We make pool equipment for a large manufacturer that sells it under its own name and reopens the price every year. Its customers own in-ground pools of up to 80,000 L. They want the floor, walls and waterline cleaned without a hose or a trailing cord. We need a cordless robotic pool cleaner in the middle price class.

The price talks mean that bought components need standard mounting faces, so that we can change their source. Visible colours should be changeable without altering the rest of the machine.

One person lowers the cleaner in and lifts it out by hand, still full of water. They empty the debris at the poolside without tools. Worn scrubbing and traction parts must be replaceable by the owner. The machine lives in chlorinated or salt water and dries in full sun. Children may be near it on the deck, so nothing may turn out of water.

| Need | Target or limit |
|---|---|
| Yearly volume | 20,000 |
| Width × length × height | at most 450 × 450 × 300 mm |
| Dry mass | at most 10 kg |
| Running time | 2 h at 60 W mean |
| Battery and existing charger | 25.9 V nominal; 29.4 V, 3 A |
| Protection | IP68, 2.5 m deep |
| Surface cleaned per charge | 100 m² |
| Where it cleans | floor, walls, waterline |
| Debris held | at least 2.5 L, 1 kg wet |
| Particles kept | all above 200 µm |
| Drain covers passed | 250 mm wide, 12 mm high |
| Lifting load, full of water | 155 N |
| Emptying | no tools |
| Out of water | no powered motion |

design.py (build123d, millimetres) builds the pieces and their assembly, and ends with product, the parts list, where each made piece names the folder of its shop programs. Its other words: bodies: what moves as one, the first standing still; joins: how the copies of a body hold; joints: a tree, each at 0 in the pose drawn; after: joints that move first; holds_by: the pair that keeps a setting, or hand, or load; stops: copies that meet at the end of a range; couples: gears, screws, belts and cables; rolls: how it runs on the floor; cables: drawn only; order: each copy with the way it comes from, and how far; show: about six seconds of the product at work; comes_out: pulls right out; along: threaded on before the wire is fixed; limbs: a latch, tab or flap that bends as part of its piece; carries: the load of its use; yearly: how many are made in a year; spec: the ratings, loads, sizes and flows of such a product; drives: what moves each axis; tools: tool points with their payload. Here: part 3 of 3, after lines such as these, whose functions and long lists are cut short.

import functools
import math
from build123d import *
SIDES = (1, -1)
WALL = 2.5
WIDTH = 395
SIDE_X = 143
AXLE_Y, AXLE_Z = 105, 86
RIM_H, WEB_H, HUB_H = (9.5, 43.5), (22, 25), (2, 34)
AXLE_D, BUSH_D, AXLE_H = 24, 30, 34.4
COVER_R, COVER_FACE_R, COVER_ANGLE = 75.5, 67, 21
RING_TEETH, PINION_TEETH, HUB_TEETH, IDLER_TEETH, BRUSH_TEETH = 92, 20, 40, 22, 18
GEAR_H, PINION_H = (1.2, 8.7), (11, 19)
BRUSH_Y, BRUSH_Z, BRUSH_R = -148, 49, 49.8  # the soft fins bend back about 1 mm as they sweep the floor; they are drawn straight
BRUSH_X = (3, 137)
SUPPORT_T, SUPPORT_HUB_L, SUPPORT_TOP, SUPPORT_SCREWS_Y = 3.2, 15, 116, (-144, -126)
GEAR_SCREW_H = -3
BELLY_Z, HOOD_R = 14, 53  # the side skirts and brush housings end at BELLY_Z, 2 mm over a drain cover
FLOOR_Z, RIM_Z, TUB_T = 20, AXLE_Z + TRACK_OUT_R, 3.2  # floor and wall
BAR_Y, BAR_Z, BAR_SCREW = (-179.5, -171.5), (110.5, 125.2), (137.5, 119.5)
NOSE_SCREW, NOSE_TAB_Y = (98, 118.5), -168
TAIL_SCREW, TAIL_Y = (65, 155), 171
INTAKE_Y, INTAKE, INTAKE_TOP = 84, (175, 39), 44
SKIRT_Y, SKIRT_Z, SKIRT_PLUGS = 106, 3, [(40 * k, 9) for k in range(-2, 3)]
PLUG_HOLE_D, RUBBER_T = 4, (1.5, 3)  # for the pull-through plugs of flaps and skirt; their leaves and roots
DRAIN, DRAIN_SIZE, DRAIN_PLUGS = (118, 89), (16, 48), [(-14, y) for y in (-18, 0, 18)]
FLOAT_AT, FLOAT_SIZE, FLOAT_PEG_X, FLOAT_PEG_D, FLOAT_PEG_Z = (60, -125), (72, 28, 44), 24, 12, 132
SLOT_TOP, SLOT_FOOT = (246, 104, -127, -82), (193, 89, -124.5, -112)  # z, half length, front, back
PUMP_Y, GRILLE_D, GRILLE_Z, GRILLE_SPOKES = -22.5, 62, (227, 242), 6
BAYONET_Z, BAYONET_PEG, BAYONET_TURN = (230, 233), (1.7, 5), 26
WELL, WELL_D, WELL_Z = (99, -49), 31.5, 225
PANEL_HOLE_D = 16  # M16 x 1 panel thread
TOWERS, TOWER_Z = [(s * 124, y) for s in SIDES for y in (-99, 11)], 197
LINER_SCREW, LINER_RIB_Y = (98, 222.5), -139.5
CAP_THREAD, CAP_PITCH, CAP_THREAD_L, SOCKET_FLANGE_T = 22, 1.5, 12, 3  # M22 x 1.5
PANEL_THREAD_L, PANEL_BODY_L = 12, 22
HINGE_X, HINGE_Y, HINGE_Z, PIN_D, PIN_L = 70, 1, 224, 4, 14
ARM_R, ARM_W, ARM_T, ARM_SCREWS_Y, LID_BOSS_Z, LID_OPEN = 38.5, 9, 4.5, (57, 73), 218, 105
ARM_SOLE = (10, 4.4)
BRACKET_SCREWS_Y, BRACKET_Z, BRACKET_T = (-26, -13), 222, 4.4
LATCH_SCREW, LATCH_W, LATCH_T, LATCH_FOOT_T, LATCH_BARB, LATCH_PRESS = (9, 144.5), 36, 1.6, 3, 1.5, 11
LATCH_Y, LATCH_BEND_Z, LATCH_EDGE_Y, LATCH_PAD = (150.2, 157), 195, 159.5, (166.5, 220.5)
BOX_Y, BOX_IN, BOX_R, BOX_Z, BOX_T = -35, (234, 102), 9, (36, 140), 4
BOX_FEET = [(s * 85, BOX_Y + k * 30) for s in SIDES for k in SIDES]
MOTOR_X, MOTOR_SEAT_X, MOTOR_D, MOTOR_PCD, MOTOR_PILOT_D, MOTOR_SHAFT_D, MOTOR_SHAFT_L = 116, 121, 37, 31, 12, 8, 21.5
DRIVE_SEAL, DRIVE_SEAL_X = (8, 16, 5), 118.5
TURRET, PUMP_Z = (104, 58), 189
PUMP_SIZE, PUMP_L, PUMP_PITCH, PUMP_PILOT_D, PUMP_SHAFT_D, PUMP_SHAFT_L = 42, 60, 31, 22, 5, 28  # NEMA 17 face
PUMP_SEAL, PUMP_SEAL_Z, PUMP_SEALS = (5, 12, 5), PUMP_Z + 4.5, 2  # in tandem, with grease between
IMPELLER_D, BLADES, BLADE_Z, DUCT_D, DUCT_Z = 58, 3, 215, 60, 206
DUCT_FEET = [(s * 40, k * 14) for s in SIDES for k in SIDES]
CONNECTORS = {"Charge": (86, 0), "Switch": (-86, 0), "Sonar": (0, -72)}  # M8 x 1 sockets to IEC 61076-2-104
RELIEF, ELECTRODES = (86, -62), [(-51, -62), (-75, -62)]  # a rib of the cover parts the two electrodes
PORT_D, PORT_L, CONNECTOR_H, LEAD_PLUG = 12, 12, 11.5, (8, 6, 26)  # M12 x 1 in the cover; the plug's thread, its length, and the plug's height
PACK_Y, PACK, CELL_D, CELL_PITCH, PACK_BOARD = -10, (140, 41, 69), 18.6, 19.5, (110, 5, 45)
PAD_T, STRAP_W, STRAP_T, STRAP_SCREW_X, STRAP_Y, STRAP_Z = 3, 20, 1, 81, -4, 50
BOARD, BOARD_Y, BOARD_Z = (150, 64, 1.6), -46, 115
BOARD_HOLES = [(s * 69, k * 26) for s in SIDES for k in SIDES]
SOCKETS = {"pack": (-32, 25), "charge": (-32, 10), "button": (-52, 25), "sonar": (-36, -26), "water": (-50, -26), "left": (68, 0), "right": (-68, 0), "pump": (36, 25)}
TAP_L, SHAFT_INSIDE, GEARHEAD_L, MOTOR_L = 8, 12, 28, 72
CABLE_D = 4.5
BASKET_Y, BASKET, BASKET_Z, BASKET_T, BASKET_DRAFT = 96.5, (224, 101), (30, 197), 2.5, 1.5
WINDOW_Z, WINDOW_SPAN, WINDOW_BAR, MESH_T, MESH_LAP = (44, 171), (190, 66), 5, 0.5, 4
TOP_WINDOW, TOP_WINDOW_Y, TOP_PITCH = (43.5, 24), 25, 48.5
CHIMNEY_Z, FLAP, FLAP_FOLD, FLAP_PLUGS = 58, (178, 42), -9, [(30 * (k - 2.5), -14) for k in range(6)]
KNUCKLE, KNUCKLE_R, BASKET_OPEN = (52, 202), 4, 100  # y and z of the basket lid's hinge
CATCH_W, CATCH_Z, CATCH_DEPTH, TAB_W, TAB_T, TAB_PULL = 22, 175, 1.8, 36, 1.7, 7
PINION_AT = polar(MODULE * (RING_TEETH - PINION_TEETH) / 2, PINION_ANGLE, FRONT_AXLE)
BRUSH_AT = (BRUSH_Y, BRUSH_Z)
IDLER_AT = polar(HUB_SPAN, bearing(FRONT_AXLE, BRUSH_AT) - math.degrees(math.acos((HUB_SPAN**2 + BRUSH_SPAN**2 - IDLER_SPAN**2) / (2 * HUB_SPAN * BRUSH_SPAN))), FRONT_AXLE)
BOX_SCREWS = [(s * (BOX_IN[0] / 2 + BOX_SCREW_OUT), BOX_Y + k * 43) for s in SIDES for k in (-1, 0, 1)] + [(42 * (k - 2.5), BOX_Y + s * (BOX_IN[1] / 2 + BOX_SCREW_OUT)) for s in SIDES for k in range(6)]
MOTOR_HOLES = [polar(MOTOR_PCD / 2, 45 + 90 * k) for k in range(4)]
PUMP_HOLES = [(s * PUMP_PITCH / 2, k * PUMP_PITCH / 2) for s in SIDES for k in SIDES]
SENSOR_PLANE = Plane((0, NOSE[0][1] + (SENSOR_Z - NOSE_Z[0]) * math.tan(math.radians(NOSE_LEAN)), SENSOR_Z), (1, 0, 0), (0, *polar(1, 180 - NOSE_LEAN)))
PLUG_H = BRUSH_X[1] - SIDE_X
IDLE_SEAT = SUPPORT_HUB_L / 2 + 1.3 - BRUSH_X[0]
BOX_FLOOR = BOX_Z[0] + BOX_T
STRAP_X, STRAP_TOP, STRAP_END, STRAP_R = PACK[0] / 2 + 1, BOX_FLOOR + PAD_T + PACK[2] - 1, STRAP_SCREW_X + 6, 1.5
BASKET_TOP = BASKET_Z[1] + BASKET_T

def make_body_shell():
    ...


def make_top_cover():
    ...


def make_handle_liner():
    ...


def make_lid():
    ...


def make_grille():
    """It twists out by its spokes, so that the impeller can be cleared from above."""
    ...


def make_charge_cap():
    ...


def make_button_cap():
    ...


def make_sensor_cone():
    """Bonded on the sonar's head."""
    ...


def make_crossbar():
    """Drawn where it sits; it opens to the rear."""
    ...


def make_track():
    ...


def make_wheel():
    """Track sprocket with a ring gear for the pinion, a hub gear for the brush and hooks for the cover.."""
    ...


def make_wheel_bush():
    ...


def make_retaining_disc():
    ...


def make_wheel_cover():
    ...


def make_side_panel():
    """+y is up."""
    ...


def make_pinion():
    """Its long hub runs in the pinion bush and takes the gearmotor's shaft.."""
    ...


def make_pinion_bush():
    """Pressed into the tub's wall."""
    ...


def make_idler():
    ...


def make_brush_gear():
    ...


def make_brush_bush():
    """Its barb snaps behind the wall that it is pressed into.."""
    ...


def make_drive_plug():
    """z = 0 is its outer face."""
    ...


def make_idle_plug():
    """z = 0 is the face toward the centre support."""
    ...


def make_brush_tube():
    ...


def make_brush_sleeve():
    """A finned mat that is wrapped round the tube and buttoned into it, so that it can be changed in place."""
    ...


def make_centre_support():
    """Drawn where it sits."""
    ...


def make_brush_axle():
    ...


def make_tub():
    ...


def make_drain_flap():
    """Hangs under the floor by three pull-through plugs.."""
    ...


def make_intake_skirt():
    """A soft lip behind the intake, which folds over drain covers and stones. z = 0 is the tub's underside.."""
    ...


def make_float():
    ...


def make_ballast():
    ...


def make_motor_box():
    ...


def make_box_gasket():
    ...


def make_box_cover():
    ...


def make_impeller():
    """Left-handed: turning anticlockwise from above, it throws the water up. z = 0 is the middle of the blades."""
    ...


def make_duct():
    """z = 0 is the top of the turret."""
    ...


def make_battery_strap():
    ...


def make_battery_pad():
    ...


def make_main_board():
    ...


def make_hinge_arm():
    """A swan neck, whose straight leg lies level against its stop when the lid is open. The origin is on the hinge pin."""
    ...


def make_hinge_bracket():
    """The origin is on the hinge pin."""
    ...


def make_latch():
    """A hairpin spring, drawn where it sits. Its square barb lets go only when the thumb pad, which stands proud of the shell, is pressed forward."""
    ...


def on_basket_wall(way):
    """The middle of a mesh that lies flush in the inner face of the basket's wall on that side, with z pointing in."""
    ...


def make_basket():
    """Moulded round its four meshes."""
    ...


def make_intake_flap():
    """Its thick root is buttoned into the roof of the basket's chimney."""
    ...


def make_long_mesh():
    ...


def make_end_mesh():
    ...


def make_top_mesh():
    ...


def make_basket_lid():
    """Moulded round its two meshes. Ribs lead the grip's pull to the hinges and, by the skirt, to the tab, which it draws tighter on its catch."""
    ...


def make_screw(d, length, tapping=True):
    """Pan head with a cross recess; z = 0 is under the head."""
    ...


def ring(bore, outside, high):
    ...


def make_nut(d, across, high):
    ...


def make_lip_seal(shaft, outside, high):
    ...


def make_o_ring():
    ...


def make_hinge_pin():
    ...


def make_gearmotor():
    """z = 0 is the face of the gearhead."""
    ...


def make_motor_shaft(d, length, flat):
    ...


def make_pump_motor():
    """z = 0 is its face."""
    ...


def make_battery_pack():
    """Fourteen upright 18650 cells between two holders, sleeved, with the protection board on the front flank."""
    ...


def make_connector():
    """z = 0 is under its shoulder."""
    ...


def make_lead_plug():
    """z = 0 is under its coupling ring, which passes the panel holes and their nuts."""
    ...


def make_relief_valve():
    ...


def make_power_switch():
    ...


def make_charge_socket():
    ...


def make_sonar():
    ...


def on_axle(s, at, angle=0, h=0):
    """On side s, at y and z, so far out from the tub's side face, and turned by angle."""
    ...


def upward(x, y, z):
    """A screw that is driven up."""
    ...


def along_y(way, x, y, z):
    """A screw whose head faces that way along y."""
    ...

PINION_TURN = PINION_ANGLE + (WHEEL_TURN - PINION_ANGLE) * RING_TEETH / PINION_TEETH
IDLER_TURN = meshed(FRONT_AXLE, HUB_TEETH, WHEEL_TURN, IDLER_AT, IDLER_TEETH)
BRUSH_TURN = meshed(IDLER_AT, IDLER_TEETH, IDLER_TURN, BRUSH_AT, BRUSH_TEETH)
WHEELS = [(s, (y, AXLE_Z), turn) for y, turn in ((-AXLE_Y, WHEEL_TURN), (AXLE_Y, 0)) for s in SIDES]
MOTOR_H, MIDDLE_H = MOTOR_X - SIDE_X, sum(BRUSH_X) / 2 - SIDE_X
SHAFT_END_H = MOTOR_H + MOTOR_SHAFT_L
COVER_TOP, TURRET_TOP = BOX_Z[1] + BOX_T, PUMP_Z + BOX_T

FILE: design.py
LID_HINGE, BASKET_HINGE = (HINGE_X, HINGE_Y, HINGE_Z), (TOP_PITCH, BASKET_Y + KNUCKLE[0], KNUCKLE[1])
FLIP = Rot(180, 0, 0)

if __name__ == "__main__":
    track, wheel, wheel_cover, wheel_bush, disc, panel = make_track(), make_wheel(), make_wheel_cover(), make_wheel_bush(), make_retaining_disc(), make_side_panel()
    pinion, idler, brush_gear, brush_bush = make_pinion(), make_idler(), make_brush_gear(), make_brush_bush()
    tube, sleeve, drive_plug, idle_plug = make_brush_tube(), make_brush_sleeve(), make_drive_plug(), make_idle_plug()
    gearmotor, gearmotor_shaft, drive_seal = make_gearmotor(), make_motor_shaft(MOTOR_SHAFT_D, MOTOR_SHAFT_L, 13), make_lip_seal(*DRIVE_SEAL)
    arm, bracket, pin, flap, buoy = make_hinge_arm(), make_hinge_bracket(), make_hinge_pin(), make_drain_flap(), make_float()
    connector, lead_plug, port_nut, panel_nut, small_nut, washer = make_connector(), make_lead_plug(), make_nut(PORT_D, 18, 6), make_nut(PANEL_HOLE_D, 24, 8), make_nut(3, 5.5, 4), ring(5.3, 10, 1)
    pinion_bush, pump_seal, long_mesh, end_mesh, top_mesh = make_pinion_bush(), make_lip_seal(*PUMP_SEAL), make_long_mesh(), make_end_mesh(), make_top_mesh()
    assembly = Compound(children=[
        make_tub(),  # Chassis tub-1
        make_body_shell(),  # Body shell-1
        make_top_cover(),  # Top cover-1
        make_handle_liner(),  # Handle liner-1
        make_lid(),  # Lid-1
        make_crossbar(),  # Crossbar-1
        Pos(0, PUMP_Y, GRILLE_Z[0]) * make_grille(),  # Grille-1
        Pos(*WELL, WELL_Z) * make_charge_socket(),  # Charge socket-1
        Pos(*WELL, WELL_Z + SOCKET_FLANGE_T - 0.4) * make_o_ring(),  # Cap seal-1
        Pos(*WELL, WELL_Z + SOCKET_FLANGE_T) * make_charge_cap(),  # Charge cap-1
        Pos(-WELL[0], WELL[1], WELL_Z) * make_power_switch(),  # Power switch-1
        Pos(-WELL[0], WELL[1], WELL_Z) * make_button_cap(),  # Button cap-1
        SENSOR_PLANE.location * make_sensor_cone(),  # Sensor cone-1
        SENSOR_PLANE.location * make_sonar(),  # Sonar-1
        *[place * panel_nut for place in (upward(*WELL, WELL_Z - WALL), upward(-WELL[0], WELL[1], WELL_Z - WALL), SENSOR_PLANE.location * upward(0, 0, -WALL))],  # Panel nut
        *[Pos(s * HINGE_X, HINGE_Y, HINGE_Z) * bracket for s in SIDES],  # Hinge bracket
        *[Pos(s * HINGE_X, HINGE_Y, HINGE_Z) * arm for s in SIDES],  # Hinge arm
        *[Pos(s * x - PIN_L / 2, y, z) * Rot(0, 90, 0) * pin for x, y, z in (LID_HINGE, BASKET_HINGE) for s in SIDES],  # Hinge pin
        make_latch(),  # Latch-1
        *[on_axle(s, (0, AXLE_Z)) * track for s in SIDES],  # Track
        *[on_axle(s, at, turn) * wheel for s, at, turn in WHEELS],  # Wheel
        *[on_axle(s, at, COVER_ANGLE) * wheel_cover for s, at, _ in WHEELS],  # Wheel cover
        *[on_axle(s, at) * wheel_bush for s, at, _ in WHEELS],  # Wheel bush
        *[on_axle(s, at) * disc for s, at, _ in WHEELS],  # Retaining disc
        *[on_axle(s, (0, AXLE_Z), 90 - 90 * s) * panel for s in SIDES],  # Side panel
        *[on_axle(s, PINION_AT, PINION_TURN) * pinion for s in SIDES],  # Pinion
        *[on_axle(s, PINION_AT) * pinion_bush for s in SIDES],  # Pinion bush
        *[on_axle(s, IDLER_AT, IDLER_TURN) * idler for s in SIDES],  # Idler
        *[on_axle(s, IDLER_AT, 0, GEAR_H[1] + 0.3) * washer for s in SIDES],  # Idler washer
        *[on_axle(s, BRUSH_AT, BRUSH_TURN) * brush_gear for s in SIDES],  # Brush gear
        *[place * brush_bush for place in [on_axle(s, BRUSH_AT) for s in SIDES] + [on_axle(s, BRUSH_AT, 0, BRUSH_X[0] + IDLE_SEAT - SIDE_X) * FLIP for s in SIDES]],  # Brush bush
        *[on_axle(s, BRUSH_AT, BRUSH_TURN, PLUG_H) * drive_plug for s in SIDES],  # Drive plug
        *[on_axle(s, BRUSH_AT, 0, BRUSH_X[0] - SIDE_X) * FLIP * idle_plug for s in SIDES],  # Idle plug
        *[on_axle(s, BRUSH_AT, 0, MIDDLE_H) * tube for s in SIDES],  # Brush tube
        *[on_axle(s, BRUSH_AT, 0, MIDDLE_H) * sleeve for s in SIDES],  # Brush sleeve
        make_centre_support(),  # Centre support-1
        on_axle(1, BRUSH_AT, 0, -SIDE_X) * make_brush_axle(),  # Brush axle-1
        *[Pos(s * DRAIN[0], DRAIN[1], FLOOR_Z) * Rot(0, 0, 90 - 90 * s) * flap for s in SIDES],  # Drain flap
        Pos(0, SKIRT_Y, FLOOR_Z) * make_intake_skirt(),  # Intake skirt-1
        *[Pos(s * FLOAT_AT[0], FLOAT_AT[1], BRUSH_Z + HOOD_R + TUB_T) * buoy for s in SIDES],  # Float
        Pos(0, BOX_Y, FLOOR_Z + TUB_T) * make_ballast(),  # Ballast-1
        make_motor_box(),  # Motor box-1
        make_box_gasket(),  # Box gasket-1
        make_box_cover(),  # Box cover-1
        *[on_axle(s, PINION_AT, 0, MOTOR_H) * gearmotor for s in SIDES],  # Gearmotor
        *[on_axle(s, PINION_AT, PINION_TURN, MOTOR_H) * gearmotor_shaft for s in SIDES],  # Gearmotor shaft
        *[on_axle(s, PINION_AT, 0, DRIVE_SEAL_X - SIDE_X) * drive_seal for s in SIDES],  # Drive seal
        Pos(0, PUMP_Y, PUMP_Z) * make_pump_motor(),  # Pump motor-1
        Pos(0, PUMP_Y, PUMP_Z) * make_motor_shaft(PUMP_SHAFT_D, PUMP_SHAFT_L, 12.5),  # Pump shaft-1
        *[Pos(0, PUMP_Y, PUMP_SEAL_Z + k * PUMP_SEAL[2]) * pump_seal for k in range(PUMP_SEALS)],  # Pump seal
        Pos(0, PUMP_Y, BLADE_Z) * make_impeller(),  # Impeller-1
        Pos(0, PUMP_Y, TURRET_TOP) * make_duct(),  # Pump duct-1
        Pos(0, PACK_Y, BOX_FLOOR) * make_battery_pad(),  # Battery pad-1
        Pos(0, PACK_Y, STRAP_TOP - PACK[2]) * make_battery_pack(),  # Battery pack-1
        Pos(0, STRAP_Y, 0) * make_battery_strap(),  # Battery strap-1
        Pos(0, BOARD_Y, BOARD_Z) * make_main_board(),  # Main board-1
        Pos(*CONNECTORS["Charge"], COVER_TOP) * connector,  # Charge connector-1
        Pos(*CONNECTORS["Switch"], COVER_TOP) * connector,  # Switch connector-1
        Pos(*CONNECTORS["Sonar"], COVER_TOP) * connector,  # Sonar connector-1
        Pos(*CONNECTORS["Charge"], COVER_TOP + CONNECTOR_H) * lead_plug,  # Charge plug-1
        Pos(*CONNECTORS["Switch"], COVER_TOP + CONNECTOR_H) * lead_plug,  # Switch plug-1
        Pos(*CONNECTORS["Sonar"], COVER_TOP + CONNECTOR_H) * lead_plug,  # Sonar plug-1
        Pos(*RELIEF, COVER_TOP) * make_relief_valve(),  # Relief valve-1
        *[upward(*at, BOX_Z[1]) * port_nut for at in (*CONNECTORS.values(), RELIEF)],  # Port nut
        *[Pos(*at, COVER_TOP) * make_screw(3, 10, False) for at in ELECTRODES],  # Electrode screw
        *[upward(*at, BOX_Z[1]) * small_nut for at in ELECTRODES],  # Electrode nut
        Pos(0, BASKET_Y, 0) * make_basket(),  # Basket-1
        Pos(0, BASKET_Y, 0) * make_basket_lid(),  # Basket lid-1
        Pos(0, INTAKE_Y, CHIMNEY_Z) * make_intake_flap(),  # Intake flap-1
        *[Pos(0, BASKET_Y, 0) * on_basket_wall((0, s)) * long_mesh for s in SIDES],  # Long mesh
        *[Pos(0, BASKET_Y, 0) * on_basket_wall((s, 0)) * end_mesh for s in SIDES],  # End mesh
        *[Pos(0, BASKET_Y + s * TOP_WINDOW_Y, BASKET_TOP - MESH_T) * top_mesh for s in SIDES],  # Top mesh
        *[on_axle(s, at, 0, AXLE_H + 3) * make_screw(4.2, 19) for s, at, _ in WHEELS],  # Wheel screw
        *[on_axle(s, IDLER_AT, 0, GEAR_H[1] + 1.3) * make_screw(4.2, 9.5) for s in SIDES],  # Idler screw
        *[on_axle(s, BRUSH_AT, 0, GEAR_SCREW_H) * make_screw(3.5, 25) for s in SIDES],  # Brush screw
        *[on_axle(s, PINION_AT, 0, SHAFT_END_H + 3) * make_screw(3, 8, False) for s in SIDES],  # Pinion screw
        Pos(0, PUMP_Y, PUMP_Z + PUMP_SHAFT_L + 3) * make_screw(3, 8, False),  # Impeller screw-1
        *[on_axle(s, (PINION_AT[0] + y, PINION_AT[1] + z), 0, MOTOR_SEAT_X - SIDE_X) * make_screw(3, 10, False) for s in SIDES for y, z in MOTOR_HOLES],  # Gearmotor screw
        *[Pos(x, PUMP_Y + y, TURRET_TOP) * make_screw(3, 10, False) for x, y in PUMP_HOLES],  # Pump screw
        *[Pos(*at, COVER_TOP) * make_screw(3.5, 13) for at in BOX_SCREWS],  # Box screw
        *[upward(*at, FLOOR_Z) * make_screw(4.2, 16) for at in BOX_FEET],  # Floor screw
        *[Pos(x, PUMP_Y + y, TURRET_TOP + WALL) * make_screw(3.5, 13) for x, y in DUCT_FEET],  # Duct screw
        *[Pos(s * STRAP_SCREW_X, STRAP_Y, STRAP_Z + STRAP_T) * make_screw(3.5, 9.5) for s in SIDES],  # Strap screw
        *[upward(x, BOARD_Y + y, BOARD_Z) * make_screw(2.9, 9.5) for x, y in BOARD_HOLES],  # Board screw
        *[Pos(0, y, SUPPORT_TOP + TUB_T) * make_screw(3.5, 13) for y in SUPPORT_SCREWS_Y],  # Support screw
        *[upward(*at, TOWER_Z - WALL) * make_screw(3.5, 13) for at in TOWERS],  # Cover screw
        *[along_y(-1, s * LINER_SCREW[0], LINER_RIB_Y - WALL - 0.06, LINER_SCREW[1]) * make_screw(3, 10, False) for s in SIDES],  # Liner screw
        *[along_y(1, s * LINER_SCREW[0], LINER_RIB_Y + 1.86, LINER_SCREW[1]) * small_nut for s in SIDES],  # Liner nut
        *[upward(s * HINGE_X, y, BRACKET_Z - BRACKET_T) * make_screw(2.9, 13) for s in SIDES for y in BRACKET_SCREWS_Y],  # Bracket screw
        *[upward(s * HINGE_X, y, LID_BOSS_Z - ARM_SOLE[1]) * make_screw(2.9, 13) for s in SIDES for y in ARM_SCREWS_Y],  # Arm screw
        *[upward(s * LATCH_SCREW[0], LATCH_SCREW[1], LID_BOSS_Z - LATCH_FOOT_T) * make_screw(2.9, 9.5) for s in SIDES],  # Latch screw
        *[along_y(-1, s * NOSE_SCREW[0], NOSE_TAB_Y - WALL, NOSE_SCREW[1]) * make_screw(3.5, 13) for s in SIDES],  # Nose screw
        *[along_y(1, s * TAIL_SCREW[0], TAIL_Y + WALL + 0.15, TAIL_SCREW[1]) * make_screw(3.5, 13) for s in SIDES],  # Tail screw
        *[along_y(-1, s * BAR_SCREW[0], BAR_Y[1] - WALL, BAR_SCREW[1]) * make_screw(3.5, 13) for s in SIDES],  # Crossbar screw
    ])


# The product

WHITE, BLUE, GREY, DARK, NATURAL, BLACK = "#f6f7f7 plastic", "#0a9fdc plastic", "#7d8085 plastic", "#4f5256 plastic", "#ecebe4 plastic", "#1c1d1f plastic"
POM, STEEL = "acetal (POM)", "stainless steel 316"
UP, DOWN, AHEAD, ASTERN, ACROSS = [0, 0, 1], [0, 0, -1], [0, -1, 0], [0, 1, 0], [1, 0, 0]
NAMED_SIDES = [(1, 1, "left"), (2, -1, "right")]


def made(name, material, finish, **more):
    return {name: {"folder": name.lower().replace(" ", "_"), "material": material, "finish": finish, **more}}


def thread(male, d, pitch, z0, z1, at=(0, 0)):
    return {"male": male, "d": d, "pitch": pitch, "from": [*at, z0], "to": [*at, z1]}


def copies(name, last, first=1):
    return [f"{name}-{k}" for k in range(first, last + 1)]


def put(names, way=None, travel=40, **more):
    return {"put": [names] if isinstance(names, str) else names, **({"from": list(way), "travel": travel} if way else {}), **more}


def from_sides(name, travel=40, each=1):
    """The left copies from the left, then the right ones from the right."""
    return [put(copies(name, k * each, (k - 1) * each + 1), [s, 0, 0], travel) for k, s, _ in NAMED_SIDES]


def on_wheels(name, travel=60):
    return [put([f"{name}-{k}", f"{name}-{k + 2}"], [s, 0, 0], travel) for k, s, _ in NAMED_SIDES]


def hinge(name, at, axis=ACROSS, **more):
    return {"name": name, "type": "hinge", "on": "frame", "moves": name, "at": list(at), "axis": axis, **more}


def cable(d, colour, *points):
    return {"d": d, "finish": f"{colour} rubber", "through": [["frame", list(p[:3]), list(p[3])] for p in points]}


def plug(name):
    return SOCKETS[name][0], BOARD_Y + SOCKETS[name][1], BOARD_Z + BOARD[2] + 3


def under_cover(name):
    return *CONNECTORS[name], COVER_TOP - PORT_L, UP


def over_plug(name):
    return *CONNECTORS[name], COVER_TOP + CONNECTOR_H + LEAD_PLUG[2], UP


def service_loop(s):
    """From a plug to the well above it, with length to spare for holding the top clear of the tub."""
    return (s * 86, -17, 198, AHEAD), (s * 86, -88, 191, AHEAD), (s * 87, -105, 174, DOWN), (s * 91, -88, 157, (s * 0.3, 1, 0)), (s * 97, -67, 158, (s * 0.2, 1, 0)), (s * 99, -49, 176, UP), (s * WELL[0], WELL[1], WELL_Z - PANEL_BODY_L, UP)


GEARMOTOR = "brushless gear motor 37 mm, 24 V 10 W, 40:1, 110 rpm, 0.6 N m, Hall sensors, 8 mm stainless D-shaft"
PUMP_MOTOR = "brushless motor 42 mm, 24 V 40 W, 3000 rpm, 0.125 N m, Hall sensors, 5 mm stainless D-shaft"
SEALING_SCREW = {"bought": "sealing screw M3x10, pan head with O-ring, A4", "material": STEEL, "finish": "stainless steel", "threads": [thread(True, 3, 0.5, 0, -10)]}  # the O-ring under its head is not drawn
LOCKING_SCREW = {"bought": "pan head screw M3x8 with nylon locking patch, A4", "material": STEEL, "finish": "stainless steel", "threads": [thread(True, 3, 0.5, 0, -8)]}
PANEL_THREAD = thread(True, PANEL_HOLE_D, 1, 0, -PANEL_THREAD_L)
TAPPING = {"Wheel": "4.2x19", "Idler": "4.2x9.5", "Floor": "4.2x16", "Brush": "3.5x25", "Strap": "3.5x9.5", "Board": "2.9x9.5", "Latch": "2.9x9.5", "Bracket": "2.9x13", "Arm": "2.9x13",
           **dict.fromkeys(("Box", "Duct", "Support", "Cover", "Nose", "Tail", "Crossbar"), "3.5x13")}
SENSOR_WAY = SENSOR_PLANE.z_dir
POLES = {"Charge": 3, "Switch": 6, "Sonar": 4}  # no plug fits another's socket
PORT_THREAD = thread(True, PORT_D, 1, 0, -PORT_L)
LID_OPENED = {"latch": LATCH_PRESS, "lid": LID_OPEN}

product = {
    "name": "Cordless robotic pool cleaner",
    "yearly": 20000,
    "pieces": {
        **made("Chassis tub", "ABS", "#5c5f63 plastic"), **made("Body shell", "ASA", WHITE), **made("Top cover", "ASA", WHITE), **made("Lid", "ASA", WHITE),
        **made("Handle liner", "ASA", BLUE), **made("Grille", "ASA", BLUE), **made("Crossbar", "ABS", DARK), **made("Side panel", "ASA", WHITE),

        **made("Charge cap", "PC", "clear", threads=[thread(False, CAP_THREAD, CAP_PITCH, 0, CAP_THREAD_L)]), **made("Button cap", "silicone", "#0a9fdc rubber"),
        **made("Sensor cone", "ASA", "#8e9194 plastic"),
        **made("Hinge bracket", POM, BLACK), **made("Hinge arm", "PA6-GF30", BLACK), **made("Latch", POM, NATURAL),
        **made("Track", "TPU", "#6a6d71 rubber"), **made("Wheel", POM, "#3a3c3f plastic"), **made("Wheel cover", "ASA", GREY), **made("Wheel bush", POM, NATURAL), **made("Retaining disc", POM, DARK),
        **made("Pinion", POM, NATURAL), **made("Pinion bush", "HDPE", NATURAL), **made("Idler", POM, NATURAL), **made("Brush gear", POM, NATURAL), **made("Brush bush", POM, NATURAL),
        **made("Drive plug", "ABS", WHITE), **made("Idle plug", "ABS", WHITE), **made("Brush tube", "ABS", DARK), **made("Brush sleeve", "silicone", "#121213 rubber"),
        **made("Centre support", POM, BLACK), **made("Brush axle", STEEL, "stainless steel"),
        **made("Drain flap", "silicone", "black rubber"), **made("Intake skirt", "silicone", "black rubber"), **made("Float", "foam", "#e4e4dc plastic"), **made("Ballast", STEEL, "stainless steel"),
        **made("Motor box", "PP-GF30", BLACK), **made("Box cover", "PP-GF30", BLACK), **made("Box gasket", "silicone", "#c8502d rubber"),
        **made("Impeller", "PP-GF30", BLACK), **made("Pump duct", "ABS", BLACK),
        **made("Battery pad", "foam", "black rubber"), **made("Battery strap", "stainless steel 304", "stainless steel"), **made("Main board", "FR4", "#1f6b3a plastic"),
        **made("Basket", "PP", WHITE), **made("Basket lid", "PP", WHITE), **made("Intake flap", "silicone", "#d5d8da rubber"),
        **made("Long mesh", "fabric", "#c9ced2 plastic"), **made("End mesh", "fabric", "#c9ced2 plastic"), **made("Top mesh", "fabric", "#c9ced2 plastic"),
        "Gearmotor": {"bought": GEARMOTOR, "material": "steel", "finish": "zinc steel", "grams": 290, "threads": [thread(False, 3, 0.5, 0, -TAP_L, at) for at in MOTOR_HOLES]},
        "Gearmotor shaft": {"bought": GEARMOTOR, "material": STEEL, "finish": "stainless steel", "grams": 15, "threads": [thread(False, 3, 0.5, MOTOR_SHAFT_L, MOTOR_SHAFT_L - TAP_L)]},
        "Pump motor": {"bought": PUMP_MOTOR, "material": "steel", "finish": "blackened steel", "grams": 440, "threads": [thread(False, 3, 0.5, 0, -TAP_L, at) for at in PUMP_HOLES]},
        "Pump shaft": {"bought": PUMP_MOTOR, "material": STEEL, "finish": "stainless steel", "grams": 5, "threads": [thread(False, 3, 0.5, PUMP_SHAFT_L, PUMP_SHAFT_L - TAP_L)]},
        "Drive seal": {"bought": "twin-lip radial shaft seal 8x16x5, FKM, greased", "material": "rubber FKM", "finish": "black rubber", "grams": 1.5},
        "Pump seal": {"bought": "twin-lip radial shaft seal 5x12x5, FKM, greased", "material": "rubber FKM", "finish": "black rubber", "grams": 1},
        "Battery pack": {"bought": "Li-ion battery pack 7S2P, 25.9 V 5.2 Ah, with protection board, thermistor and temperature cut-off", "finish": "#2a62b8 plastic", "grams": 720},
        "Power switch": {"bought": "push switch 16 mm, IP68, latching, with RGB LED ring and potted lead", "material": "PC", "finish": BLACK, "grams": 14, "threads": [PANEL_THREAD]},
        "Charge socket": {"bought": "charging socket 2-pole 30 V 5 A, IP68, 16 mm panel, with potted lead", "material": "PA6", "finish": "#b9bcc0 plastic", "grams": 16, "threads": [PANEL_THREAD, thread(True, CAP_THREAD, CAP_PITCH, SOCKET_FLANGE_T, SOCKET_FLANGE_T + 9.5)]},
        "Sonar": {"bought": "ultrasonic sensor, 1 MHz, 3.3 V, IP68, 16 mm panel, with potted lead", "material": "ABS", "finish": BLACK, "grams": 9, "threads": [PANEL_THREAD]},
        "Cap seal": {"bought": "ORING 24x1.5", "material": "rubber EPDM"},
        "Panel nut": {"bought": "ISO4035 M16x1", "material": STEEL},
        # The O-rings under the shoulders of connectors and valve are not drawn
        **{f"{name} connector": {"bought": f"M8 panel socket, {poles}-pole, IP68, M12x1 mount, with potted leads", "material": STEEL, "finish": "stainless steel", "grams": 14,
                                 "threads": [PORT_THREAD, thread(False, LEAD_PLUG[0], 1, CONNECTOR_H, CONNECTOR_H - LEAD_PLUG[1] - 1)]} for name, poles in POLES.items()},
        **{f"{name} plug": {"bought": f"M8 plug, {poles}-pole, IP68, with stainless coupling ring, moulded on its lead", "material": STEEL, "finish": BLACK, "grams": 6, "threads": [thread(True, LEAD_PLUG[0], 1, 0, -LEAD_PLUG[1])]} for name, poles in POLES.items()},
        "Relief valve": {"bought": "pressure relief valve M12x1, opens outward at 0.3 bar, IP68, with leak-test port", "material": "PA6", "finish": BLACK, "grams": 4, "threads": [PORT_THREAD]},
        "Port nut": {"bought": "ISO4035 M12x1", "material": STEEL},
        "Electrode screw": SEALING_SCREW,
        "Electrode nut": {"bought": "ISO10511 M3", "material": STEEL},  # the ring terminal under it is not drawn
        "Hinge pin": {"bought": f"grooved pin {PIN_D}x{PIN_L} to ISO 8745, stainless", "material": STEEL, "finish": "stainless steel"},  # its three raised grooves are not drawn
        "Idler washer": {"bought": "ISO7089 M5", "material": STEEL},
        "Pinion screw": LOCKING_SCREW,
        "Impeller screw": LOCKING_SCREW,
        "Liner screw": {"bought": "ISO7045 M3x10", "material": STEEL, "finish": "stainless steel"},
        "Liner nut": {"bought": "ISO10511 M3", "material": STEEL},
        "Gearmotor screw": SEALING_SCREW,
        "Pump screw": SEALING_SCREW,
        **{f"{name} screw": {"bought": f"TAPPING {size}", "material": STEEL, "finish": "stainless steel"} for name, size in TAPPING.items()},
    },
    "bodies": {
        "frame": ["Chassis tub-1"],
        **{name: parts for k, _, side in NAMED_SIDES for name, parts in {
            f"{side} front wheel": [f"Wheel-{k}", f"Wheel cover-{k}"],
            f"{side} rear wheel": [f"Wheel-{k + 2}", f"Wheel cover-{k + 2}"],
            f"{side} pinion": [f"Pinion-{k}", f"Gearmotor shaft-{k}", f"Pinion screw-{k}"],
            f"{side} idler": [f"Idler-{k}"],
            f"{side} brush": [f"{name}-{k}" for name in ("Brush gear", "Drive plug", "Idle plug", "Brush tube", "Brush sleeve", "Brush screw")] + [f"Brush bush-{k + 2}"],
        }.items()},
        "impeller": ["Impeller-1", "Pump shaft-1", "Impeller screw-1"],
        "lid": ["Lid-1", "Latch-1", *copies("Hinge arm", 2), *copies("Arm screw", 4), *copies("Latch screw", 2)],
        "basket": ["Basket-1", "Intake flap-1", *copies("Long mesh", 2), *copies("End mesh", 2)],
        "basket lid": ["Basket lid-1", *copies("Top mesh", 2), *copies("Hinge pin", 4, 3)],
    },
    "joins": [
        *[[f"Wheel cover-{k}", f"Wheel-{k}", "snap"] for k in range(1, 5)],
        *[join for k in (1, 2) for join in (
            [f"Drive plug-{k}", f"Brush tube-{k}", "glue"], [f"Idle plug-{k}", f"Brush tube-{k}", "glue"],
            [f"Brush sleeve-{k}", f"Brush tube-{k}", "snap"],
            [f"Brush bush-{k}", "Chassis tub-1", "snap"], [f"Brush bush-{k + 2}", f"Idle plug-{k}", "snap"], [f"Drive seal-{k}", "Motor box-1", "press"],
            [f"Hinge pin-{k}", f"Hinge bracket-{k}", "press"], [f"Drain flap-{k}", "Chassis tub-1", "snap"], [f"Float-{k}", "Chassis tub-1", "press"],
            [f"Side panel-{k}", "Chassis tub-1", "snap"], [f"Pinion bush-{k}", "Chassis tub-1", "press"], [f"Pump seal-{k}", "Box cover-1", "press"], [f"Hinge pin-{k + 2}", "Basket lid-1", "press"],
            ["Basket-1", f"Long mesh-{k}", "overmould"], ["Basket-1", f"End mesh-{k}", "overmould"], ["Basket lid-1", f"Top mesh-{k}", "overmould"])],  # the mesh is woven polyester of 180 microns, drawn as a sheet
        ["Centre support-1", "Brush axle-1", "snap"], ["Sonar-1", "Sensor cone-1", "glue"],
        ["Button cap-1", "Power switch-1", "press"],  # stretched on
        ["Intake flap-1", "Basket-1", "snap"], ["Intake skirt-1", "Chassis tub-1", "snap"], ["Grille-1", "Top cover-1", "snap"],
    ],
    "joints": [
        *[joint for _, s, side in NAMED_SIDES for joint in (
            hinge(f"{side} front wheel", (s * (SIDE_X + WEB_H[0]), -AXLE_Y, AXLE_Z)), hinge(f"{side} rear wheel", (s * (SIDE_X + WEB_H[0]), AXLE_Y, AXLE_Z)),
            hinge(f"{side} pinion", (s * SIDE_X, *PINION_AT)), hinge(f"{side} idler", (s * (SIDE_X + 5), *IDLER_AT)), hinge(f"{side} brush", (s * SIDE_X, *BRUSH_AT)))],
        hinge("impeller", (0, PUMP_Y, PUMP_Z), UP),
        hinge("lid", LID_HINGE, range=[0, LID_OPEN], after={"latch": LATCH_PRESS}, holds_by=["Latch-1", "Body shell-1"]),  # open, its weight holds it 17 degrees past upright
        {"name": "basket", "type": "slide", "on": "frame", "moves": "basket", "at": [0, BASKET_Y, BASKET_Z[0]], "axis": UP, "range": [0, 210], "after": LID_OPENED, "comes_out": True, "holds_by": "hand"},
        hinge("basket lid", BASKET_HINGE, [-1, 0, 0], on="basket", range=[0, BASKET_OPEN], after={**LID_OPENED, "basket": 200, "basket tab": TAB_PULL}, holds_by=["Basket lid-1", "Basket-1"]),
    ],
    "stops": [{"joint": "lid", "at": LID_OPEN, "between": ["Hinge arm-1", "Top cover-1"]}, {"joint": "lid", "at": 0, "between": ["Lid-1", "Body shell-1"]}, {"joint": "basket", "at": 0, "between": ["Basket-1", "Chassis tub-1"]},
              *[{"joint": "basket lid", "at": angle, "between": ["Basket lid-1", "Basket-1"]} for angle in (0, BASKET_OPEN)]],
    "limbs": [
        {"name": "latch", "of": "Latch-1", "box": [[-LATCH_W, sum(LATCH_Y) / 2, LATCH_BEND_Z], [LATCH_W, LATCH_PAD[0] + 1, LATCH_PAD[1] + 1]], "at": [0, LATCH_Y[1] - LATCH_T / 2, LATCH_BEND_Z], "axis": ACROSS, "range": [0, LATCH_PRESS]},
        {"name": "intake flap", "of": "Intake flap-1", "box": [[-FLAP[0], FLAP_FOLD, -1], [FLAP[0], FLAP[1], RUBBER_T[1]]], "at": [0, INTAKE_Y + FLAP_FOLD, CHIMNEY_Z + RUBBER_T[0] / 2], "axis": ACROSS, "range": [0, 60]},  # the flow lifts it
        {"name": "basket tab", "of": "Basket lid-1", "box": [[-TAB_W, -BASKET[1], CATCH_Z - 10], [TAB_W, -BASKET[1] / 2, BASKET_Z[1] - 1]], "at": [0, BASKET_Y - BASKET[1] / 2 - 1.2, BASKET_Z[1] - 1], "axis": [-1, 0, 0], "range": [0, TAB_PULL]},
    ],
    "couples": [couple for k, _, side in NAMED_SIDES for couple in (
        {"follows": f"{side} pinion", "drive": f"{side} front wheel", "ratio": RING_TEETH / PINION_TEETH, "between": [f"Pinion-{k}", f"Wheel-{k}"]},
        {"follows": f"{side} rear wheel", "drive": f"{side} front wheel", "between": [f"Wheel-{k + 2}", f"Wheel-{k}"], "belt": f"Track-{k}"},
        {"follows": f"{side} idler", "drive": f"{side} front wheel", "ratio": -HUB_TEETH / IDLER_TEETH, "between": [f"Idler-{k}", f"Wheel-{k}"]},
        {"follows": f"{side} brush", "drive": f"{side} idler", "ratio": -IDLER_TEETH / BRUSH_TEETH, "between": [f"Brush gear-{k}", f"Idler-{k}"]})],
    "drives": [
        *[{"joint": f"{side} front wheel", "by": [f"Gearmotor-{k}", f"Gearmotor shaft-{k}"], "rated": 2.4, "peak": 5, "speed": 143} for k, _, side in NAMED_SIDES],
        {"joint": "impeller", "by": ["Pump motor-1", "Pump shaft-1"], "rated": 0.125, "peak": 0.17, "speed": 18000},
    ],
    "tools": [{"on": "Basket-1", "at": [0, BASKET_Y, 110], "payload_kg": 1}],
    "carries": [{"on": ["Basket-1"], "newtons": 10}],
    # Rail 25.9 V (29.4 V full): battery pack, lead to J1, fuse F1 of 7.5 A, main switch Q1; 2.4 A mean, 5 A peak. It feeds the three DRV8313 bridges.
    # Rail 3.3 V, 0.4 A: step-down converter U1, which runs only while the power switch is on or the charger is in. It feeds controller and radio U2, gyroscope U3 and the switch's LEDs, and through Q6 the Hall sensors and the sonar.
    # Left gearmotor, 1.2 A peak, with its Hall sensors: bridge U4, plug J5. Right gearmotor: bridge U5, plug J6.
    # Pump motor, 1.8 A and 2.4 A peak, with its Hall sensors: bridge U6, plug J7.
    # Charging socket, 29.4 V 3 A: left connector, plug J2, blocking diode D1, and Q4, which the controller turns on between 0 and 45 C only. Sonar: front connector, plug J4.
    # Power switch: right connector, plug J3. Its contact drives Q1, so it cuts all three drives whatever the controller does; off, the board takes 25 uA. There are no brakes.
    # The dry box is shut and leak-tested on its own. The three outer leads come with their plugs, which pass the panel holes and are screwed on as the top is lowered.
    "cables": [
        cable(4, "red", (55, 8, STRAP_TOP, UP), (42, 8, 123, (-1, 0, 0)), (-18, 7, 123, (-1, 0, 0)), (-32, -8, 133, AHEAD), (*plug("pack"), DOWN)),
        *[cable(4, "black", (s * (MOTOR_X - MOTOR_L), PINION_AT[0], PINION_AT[1], (-s, 0, 0)), (s * 28, PINION_AT[0] + 4, 78, UP), (s * 60, -42, 100, (s, 0, 0)), (s * 98, -38, 118, UP), (s * 82, -40, 134, (-s, 0, 0)), (*plug(side), DOWN)) for _, s, side in NAMED_SIDES],
        cable(4, "black", (PUMP_SIZE / 2 - 0.5, PUMP_Y, PUMP_Z - 38, (1, 0, 0)), (*plug("pump"), DOWN)),
        cable(2.5, "red", (*plug("charge"), UP), (-24, -48, 132, (1, -1, 0)), (24, -52, 132, ACROSS), (52, -12, 126, (0.5, 1, -0.2)), (76, 0, 122, ACROSS), under_cover("Charge")),
        cable(2.5, "black", (*plug("button"), UP), (-57, -13, 129, (-0.6, 1, 0)), (-76, 0, 122, (-1, 0, 0)), under_cover("Switch")),
        cable(2.5, "black", (*plug("sonar"), UP), (-27, -72, 129, ACROSS), (-9, -72, 123, ACROSS), under_cover("Sonar")),
        *[cable(1.2, "blue", (plug("water")[0] + s, *plug("water")[1:], UP), (*at, COVER_TOP - 10, UP)) for s, at in zip(SIDES, ELECTRODES)],
        *[cable(CABLE_D, "black", over_plug(name), *service_loop(s)) for name, s in (("Charge", 1), ("Switch", -1))],
        cable(CABLE_D, "black", over_plug("Sonar"), (16, -73, 197, ACROSS), (50, -79, 184, (1, -0.1, -0.4)), (67, -97, 175, (0, -1, -0.2)), (50, -114, 171, (-1, 0, 0)), (18, -122, 170, (-1, -0.2, 0)), (*SENSOR_PLANE.from_local_coords((0, 0, -PANEL_BODY_L)), tuple(SENSOR_WAY))),
    ],
    "order": [
        {"group": "box top", "steps": [
            put("Box cover-1"), put("Pump seal-1", UP), put("Pump seal-2", UP), put(["Pump motor-1", "Pump shaft-1"], DOWN, 100), put(copies("Pump screw", 4), UP),
            put([f"{name} connector-1" for name in CONNECTORS] + ["Relief valve-1"], UP), put(copies("Port nut", 4), DOWN), put(copies("Electrode screw", 2), UP), put(copies("Electrode nut", 2), DOWN),
            put("Main board-1", DOWN), put(copies("Board screw", 4), DOWN)]},
        {"group": "motor unit", "steps": [
            put("Motor box-1"), *from_sides("Drive seal"),
            *[put([f"Gearmotor-{k}", f"Gearmotor shaft-{k}"], path=[[-s * 24, 0, 0], [0, 0, 120]]) for k, s, _ in NAMED_SIDES], *from_sides("Gearmotor screw", each=4),
            put("Battery pad-1", UP, 120), put("Battery pack-1", UP, 120), put("Battery strap-1", UP, 120), put(copies("Strap screw", 2), UP, 120),
            put("Box gasket-1", UP), put("@box top", UP, 60), put(copies("Box screw", 18), UP),
            put("Impeller-1", UP), put("Impeller screw-1", UP), put("Pump duct-1", UP, 50), put(copies("Duct screw", 4), UP, 50)]},
        *[{"group": f"{side} roller", "steps": [
            put(f"Brush tube-{k}"), put(f"Drive plug-{k}", [s, 0, 0]), put(f"Idle plug-{k}", [-s, 0, 0]), put(f"Brush bush-{k + 2}", [-s, 0, 0]), put(f"Brush sleeve-{k}", in_place="wound")]} for k, s, side in NAMED_SIDES],  # the mat is wrapped once round
        {"group": "brush", "steps": [put("Centre support-1"), put("Brush axle-1", ACROSS), *[put(f"@{side} roller", [s, 0, 0]) for _, s, side in NAMED_SIDES]]},
        {"group": "basket top", "steps": [put(copies("Top mesh", 2)), put("Basket lid-1", DOWN)]},
        {"group": "filter", "steps": [
            put([*copies("Long mesh", 2), *copies("End mesh", 2)]), put("Basket-1", DOWN, 190), put("Intake flap-1", UP, 150),
            put("@basket top", UP), *[put(f"Hinge pin-{k + 2}", [s, 0, 0], 70) for k, s, _ in NAMED_SIDES]]},
        {"group": "lid set", "steps": [put("Lid-1"), put(copies("Hinge arm", 2), DOWN), put(copies("Arm screw", 4), DOWN)]},
        {"group": "hood", "steps": [
            put("Top cover-1"), put("Handle liner-1", AHEAD, 60), put(copies("Liner screw", 2), AHEAD, 50), put(copies("Liner nut", 2), path=[[0, 8.5, 0], [0, 0, -70]]),
            put("Grille-1", UP, turn={"at": [0, PUMP_Y, BAYONET_Z[0]], "axis": UP, "angle": -BAYONET_TURN}),
            put(["Charge socket-1", "Power switch-1"], UP, 50), put(copies("Panel nut", 2), DOWN, 70), put(["Cap seal-1", "Button cap-1"], UP), put("Charge cap-1", UP),
            put(copies("Hinge bracket", 2), DOWN, 70), put(copies("Bracket screw", 4), DOWN, 70), put("@lid set", path=[[0, 0, -3], [0, 70, 0]]),
            *[put(f"Hinge pin-{k}", path=[[-s * 16, 0, 0], [0, 0, -70]]) for k, s, _ in NAMED_SIDES]]},
        {"group": "top", "steps": [
            put("Body shell-1"), put("Sonar-1", SENSOR_WAY), put("Panel nut-3", -SENSOR_WAY), put("Sensor cone-1", SENSOR_WAY), put("@hood", UP, 80), put(copies("Cover screw", 4), DOWN, 80),
            put("Latch-1", path=[[0, -7.5, 0], [0, 0, -80]]), put(copies("Latch screw", 2), DOWN, 80)]},
        put("Chassis tub-1"), put([*copies("Drain flap", 2), "Intake skirt-1"], DOWN), *from_sides("Pinion bush"), put("Ballast-1", UP, 160), put("@motor unit", UP, 160), put(copies("Floor screw", 4), DOWN),
        put("@brush", DOWN, 130), put(copies("Support screw", 2), UP, 60),
        *[step for name in ("Brush bush", "Brush gear", "Brush screw", "Idler", "Idler washer", "Idler screw", "Pinion", "Pinion screw") for step in from_sides(name, 70)],
        *[step for name in ("Wheel bush", "Wheel", "Retaining disc", "Wheel screw") for step in on_wheels(name)],
        *from_sides("Track", 60), *from_sides("Side panel", 70), *on_wheels("Wheel cover"),
        put(copies("Float", 2), UP, 80), put("@filter", UP, 160), put([f"{name} plug-1" for name in CONNECTORS], UP), put("@top", UP, 130), put(copies("Nose screw", 2), AHEAD), put(copies("Tail screw", 2), ASTERN),
        put("Crossbar-1", AHEAD), put(copies("Crossbar screw", 2), AHEAD),
    ],
    "rolls": {"along": AHEAD, "wheels": [[f"{side} front wheel", f"Wheel-{k}"] for k, _, side in NAMED_SIDES], "driven_by": "left front wheel"},  # it runs on its tracks, which these wheels drive, and steers by their difference
    "show": [
        {"move": {"left front wheel": 270, "right front wheel": 270, "impeller": 2880, "intake flap": 60}, "seconds": 2.2, "steady": True},
        {"move": {"left front wheel": 180, "right front wheel": 180, "impeller": 3960}, "seconds": 0.8, "steady": True},
        {"move": {"latch": LATCH_PRESS, "intake flap": 0}, "seconds": 0.2}, {"move": {"lid": LID_OPEN}, "seconds": 0.7}, {"move": {"basket": 200}, "seconds": 0.7},
        {"move": {"basket tab": TAB_PULL}, "seconds": 0.2}, {"move": {"basket lid": BASKET_OPEN}, "seconds": 0.5}, {"move": {"basket lid": 0}, "seconds": 0.4}, {"move": {"basket tab": 0}, "seconds": 0.1},
        {"move": {"basket": 0}, "seconds": 0.5}, {"move": {"lid": 0}, "seconds": 0.5}, {"move": {"latch": 0}, "seconds": 0.2},
    ],
    "spec": {"size": [WIDTH, None, None], "grams": 9000, "volts": 25.9, "watts": 60, "ip": 68, "run_hours": 2,
             "loads": [{"on": "Top cover-1", "newtons": 155, "way": AHEAD, "at": [0, SLOT_TOP[2], 236]}],  # the handle lifts the robot full of water
             "flows": [{"of": "water", "bar": 0.03, "in": [0, INTAKE_Y, FLOOR_Z + 1], "out": [GRILLE_D / 2 - 7, PUMP_Y, GRILLE_Z[1] - 12], "open": {"intake flap": 60}, "bore": 8}]},  # the way up to the grille, whose 5 mm slots are narrower than this bore
}
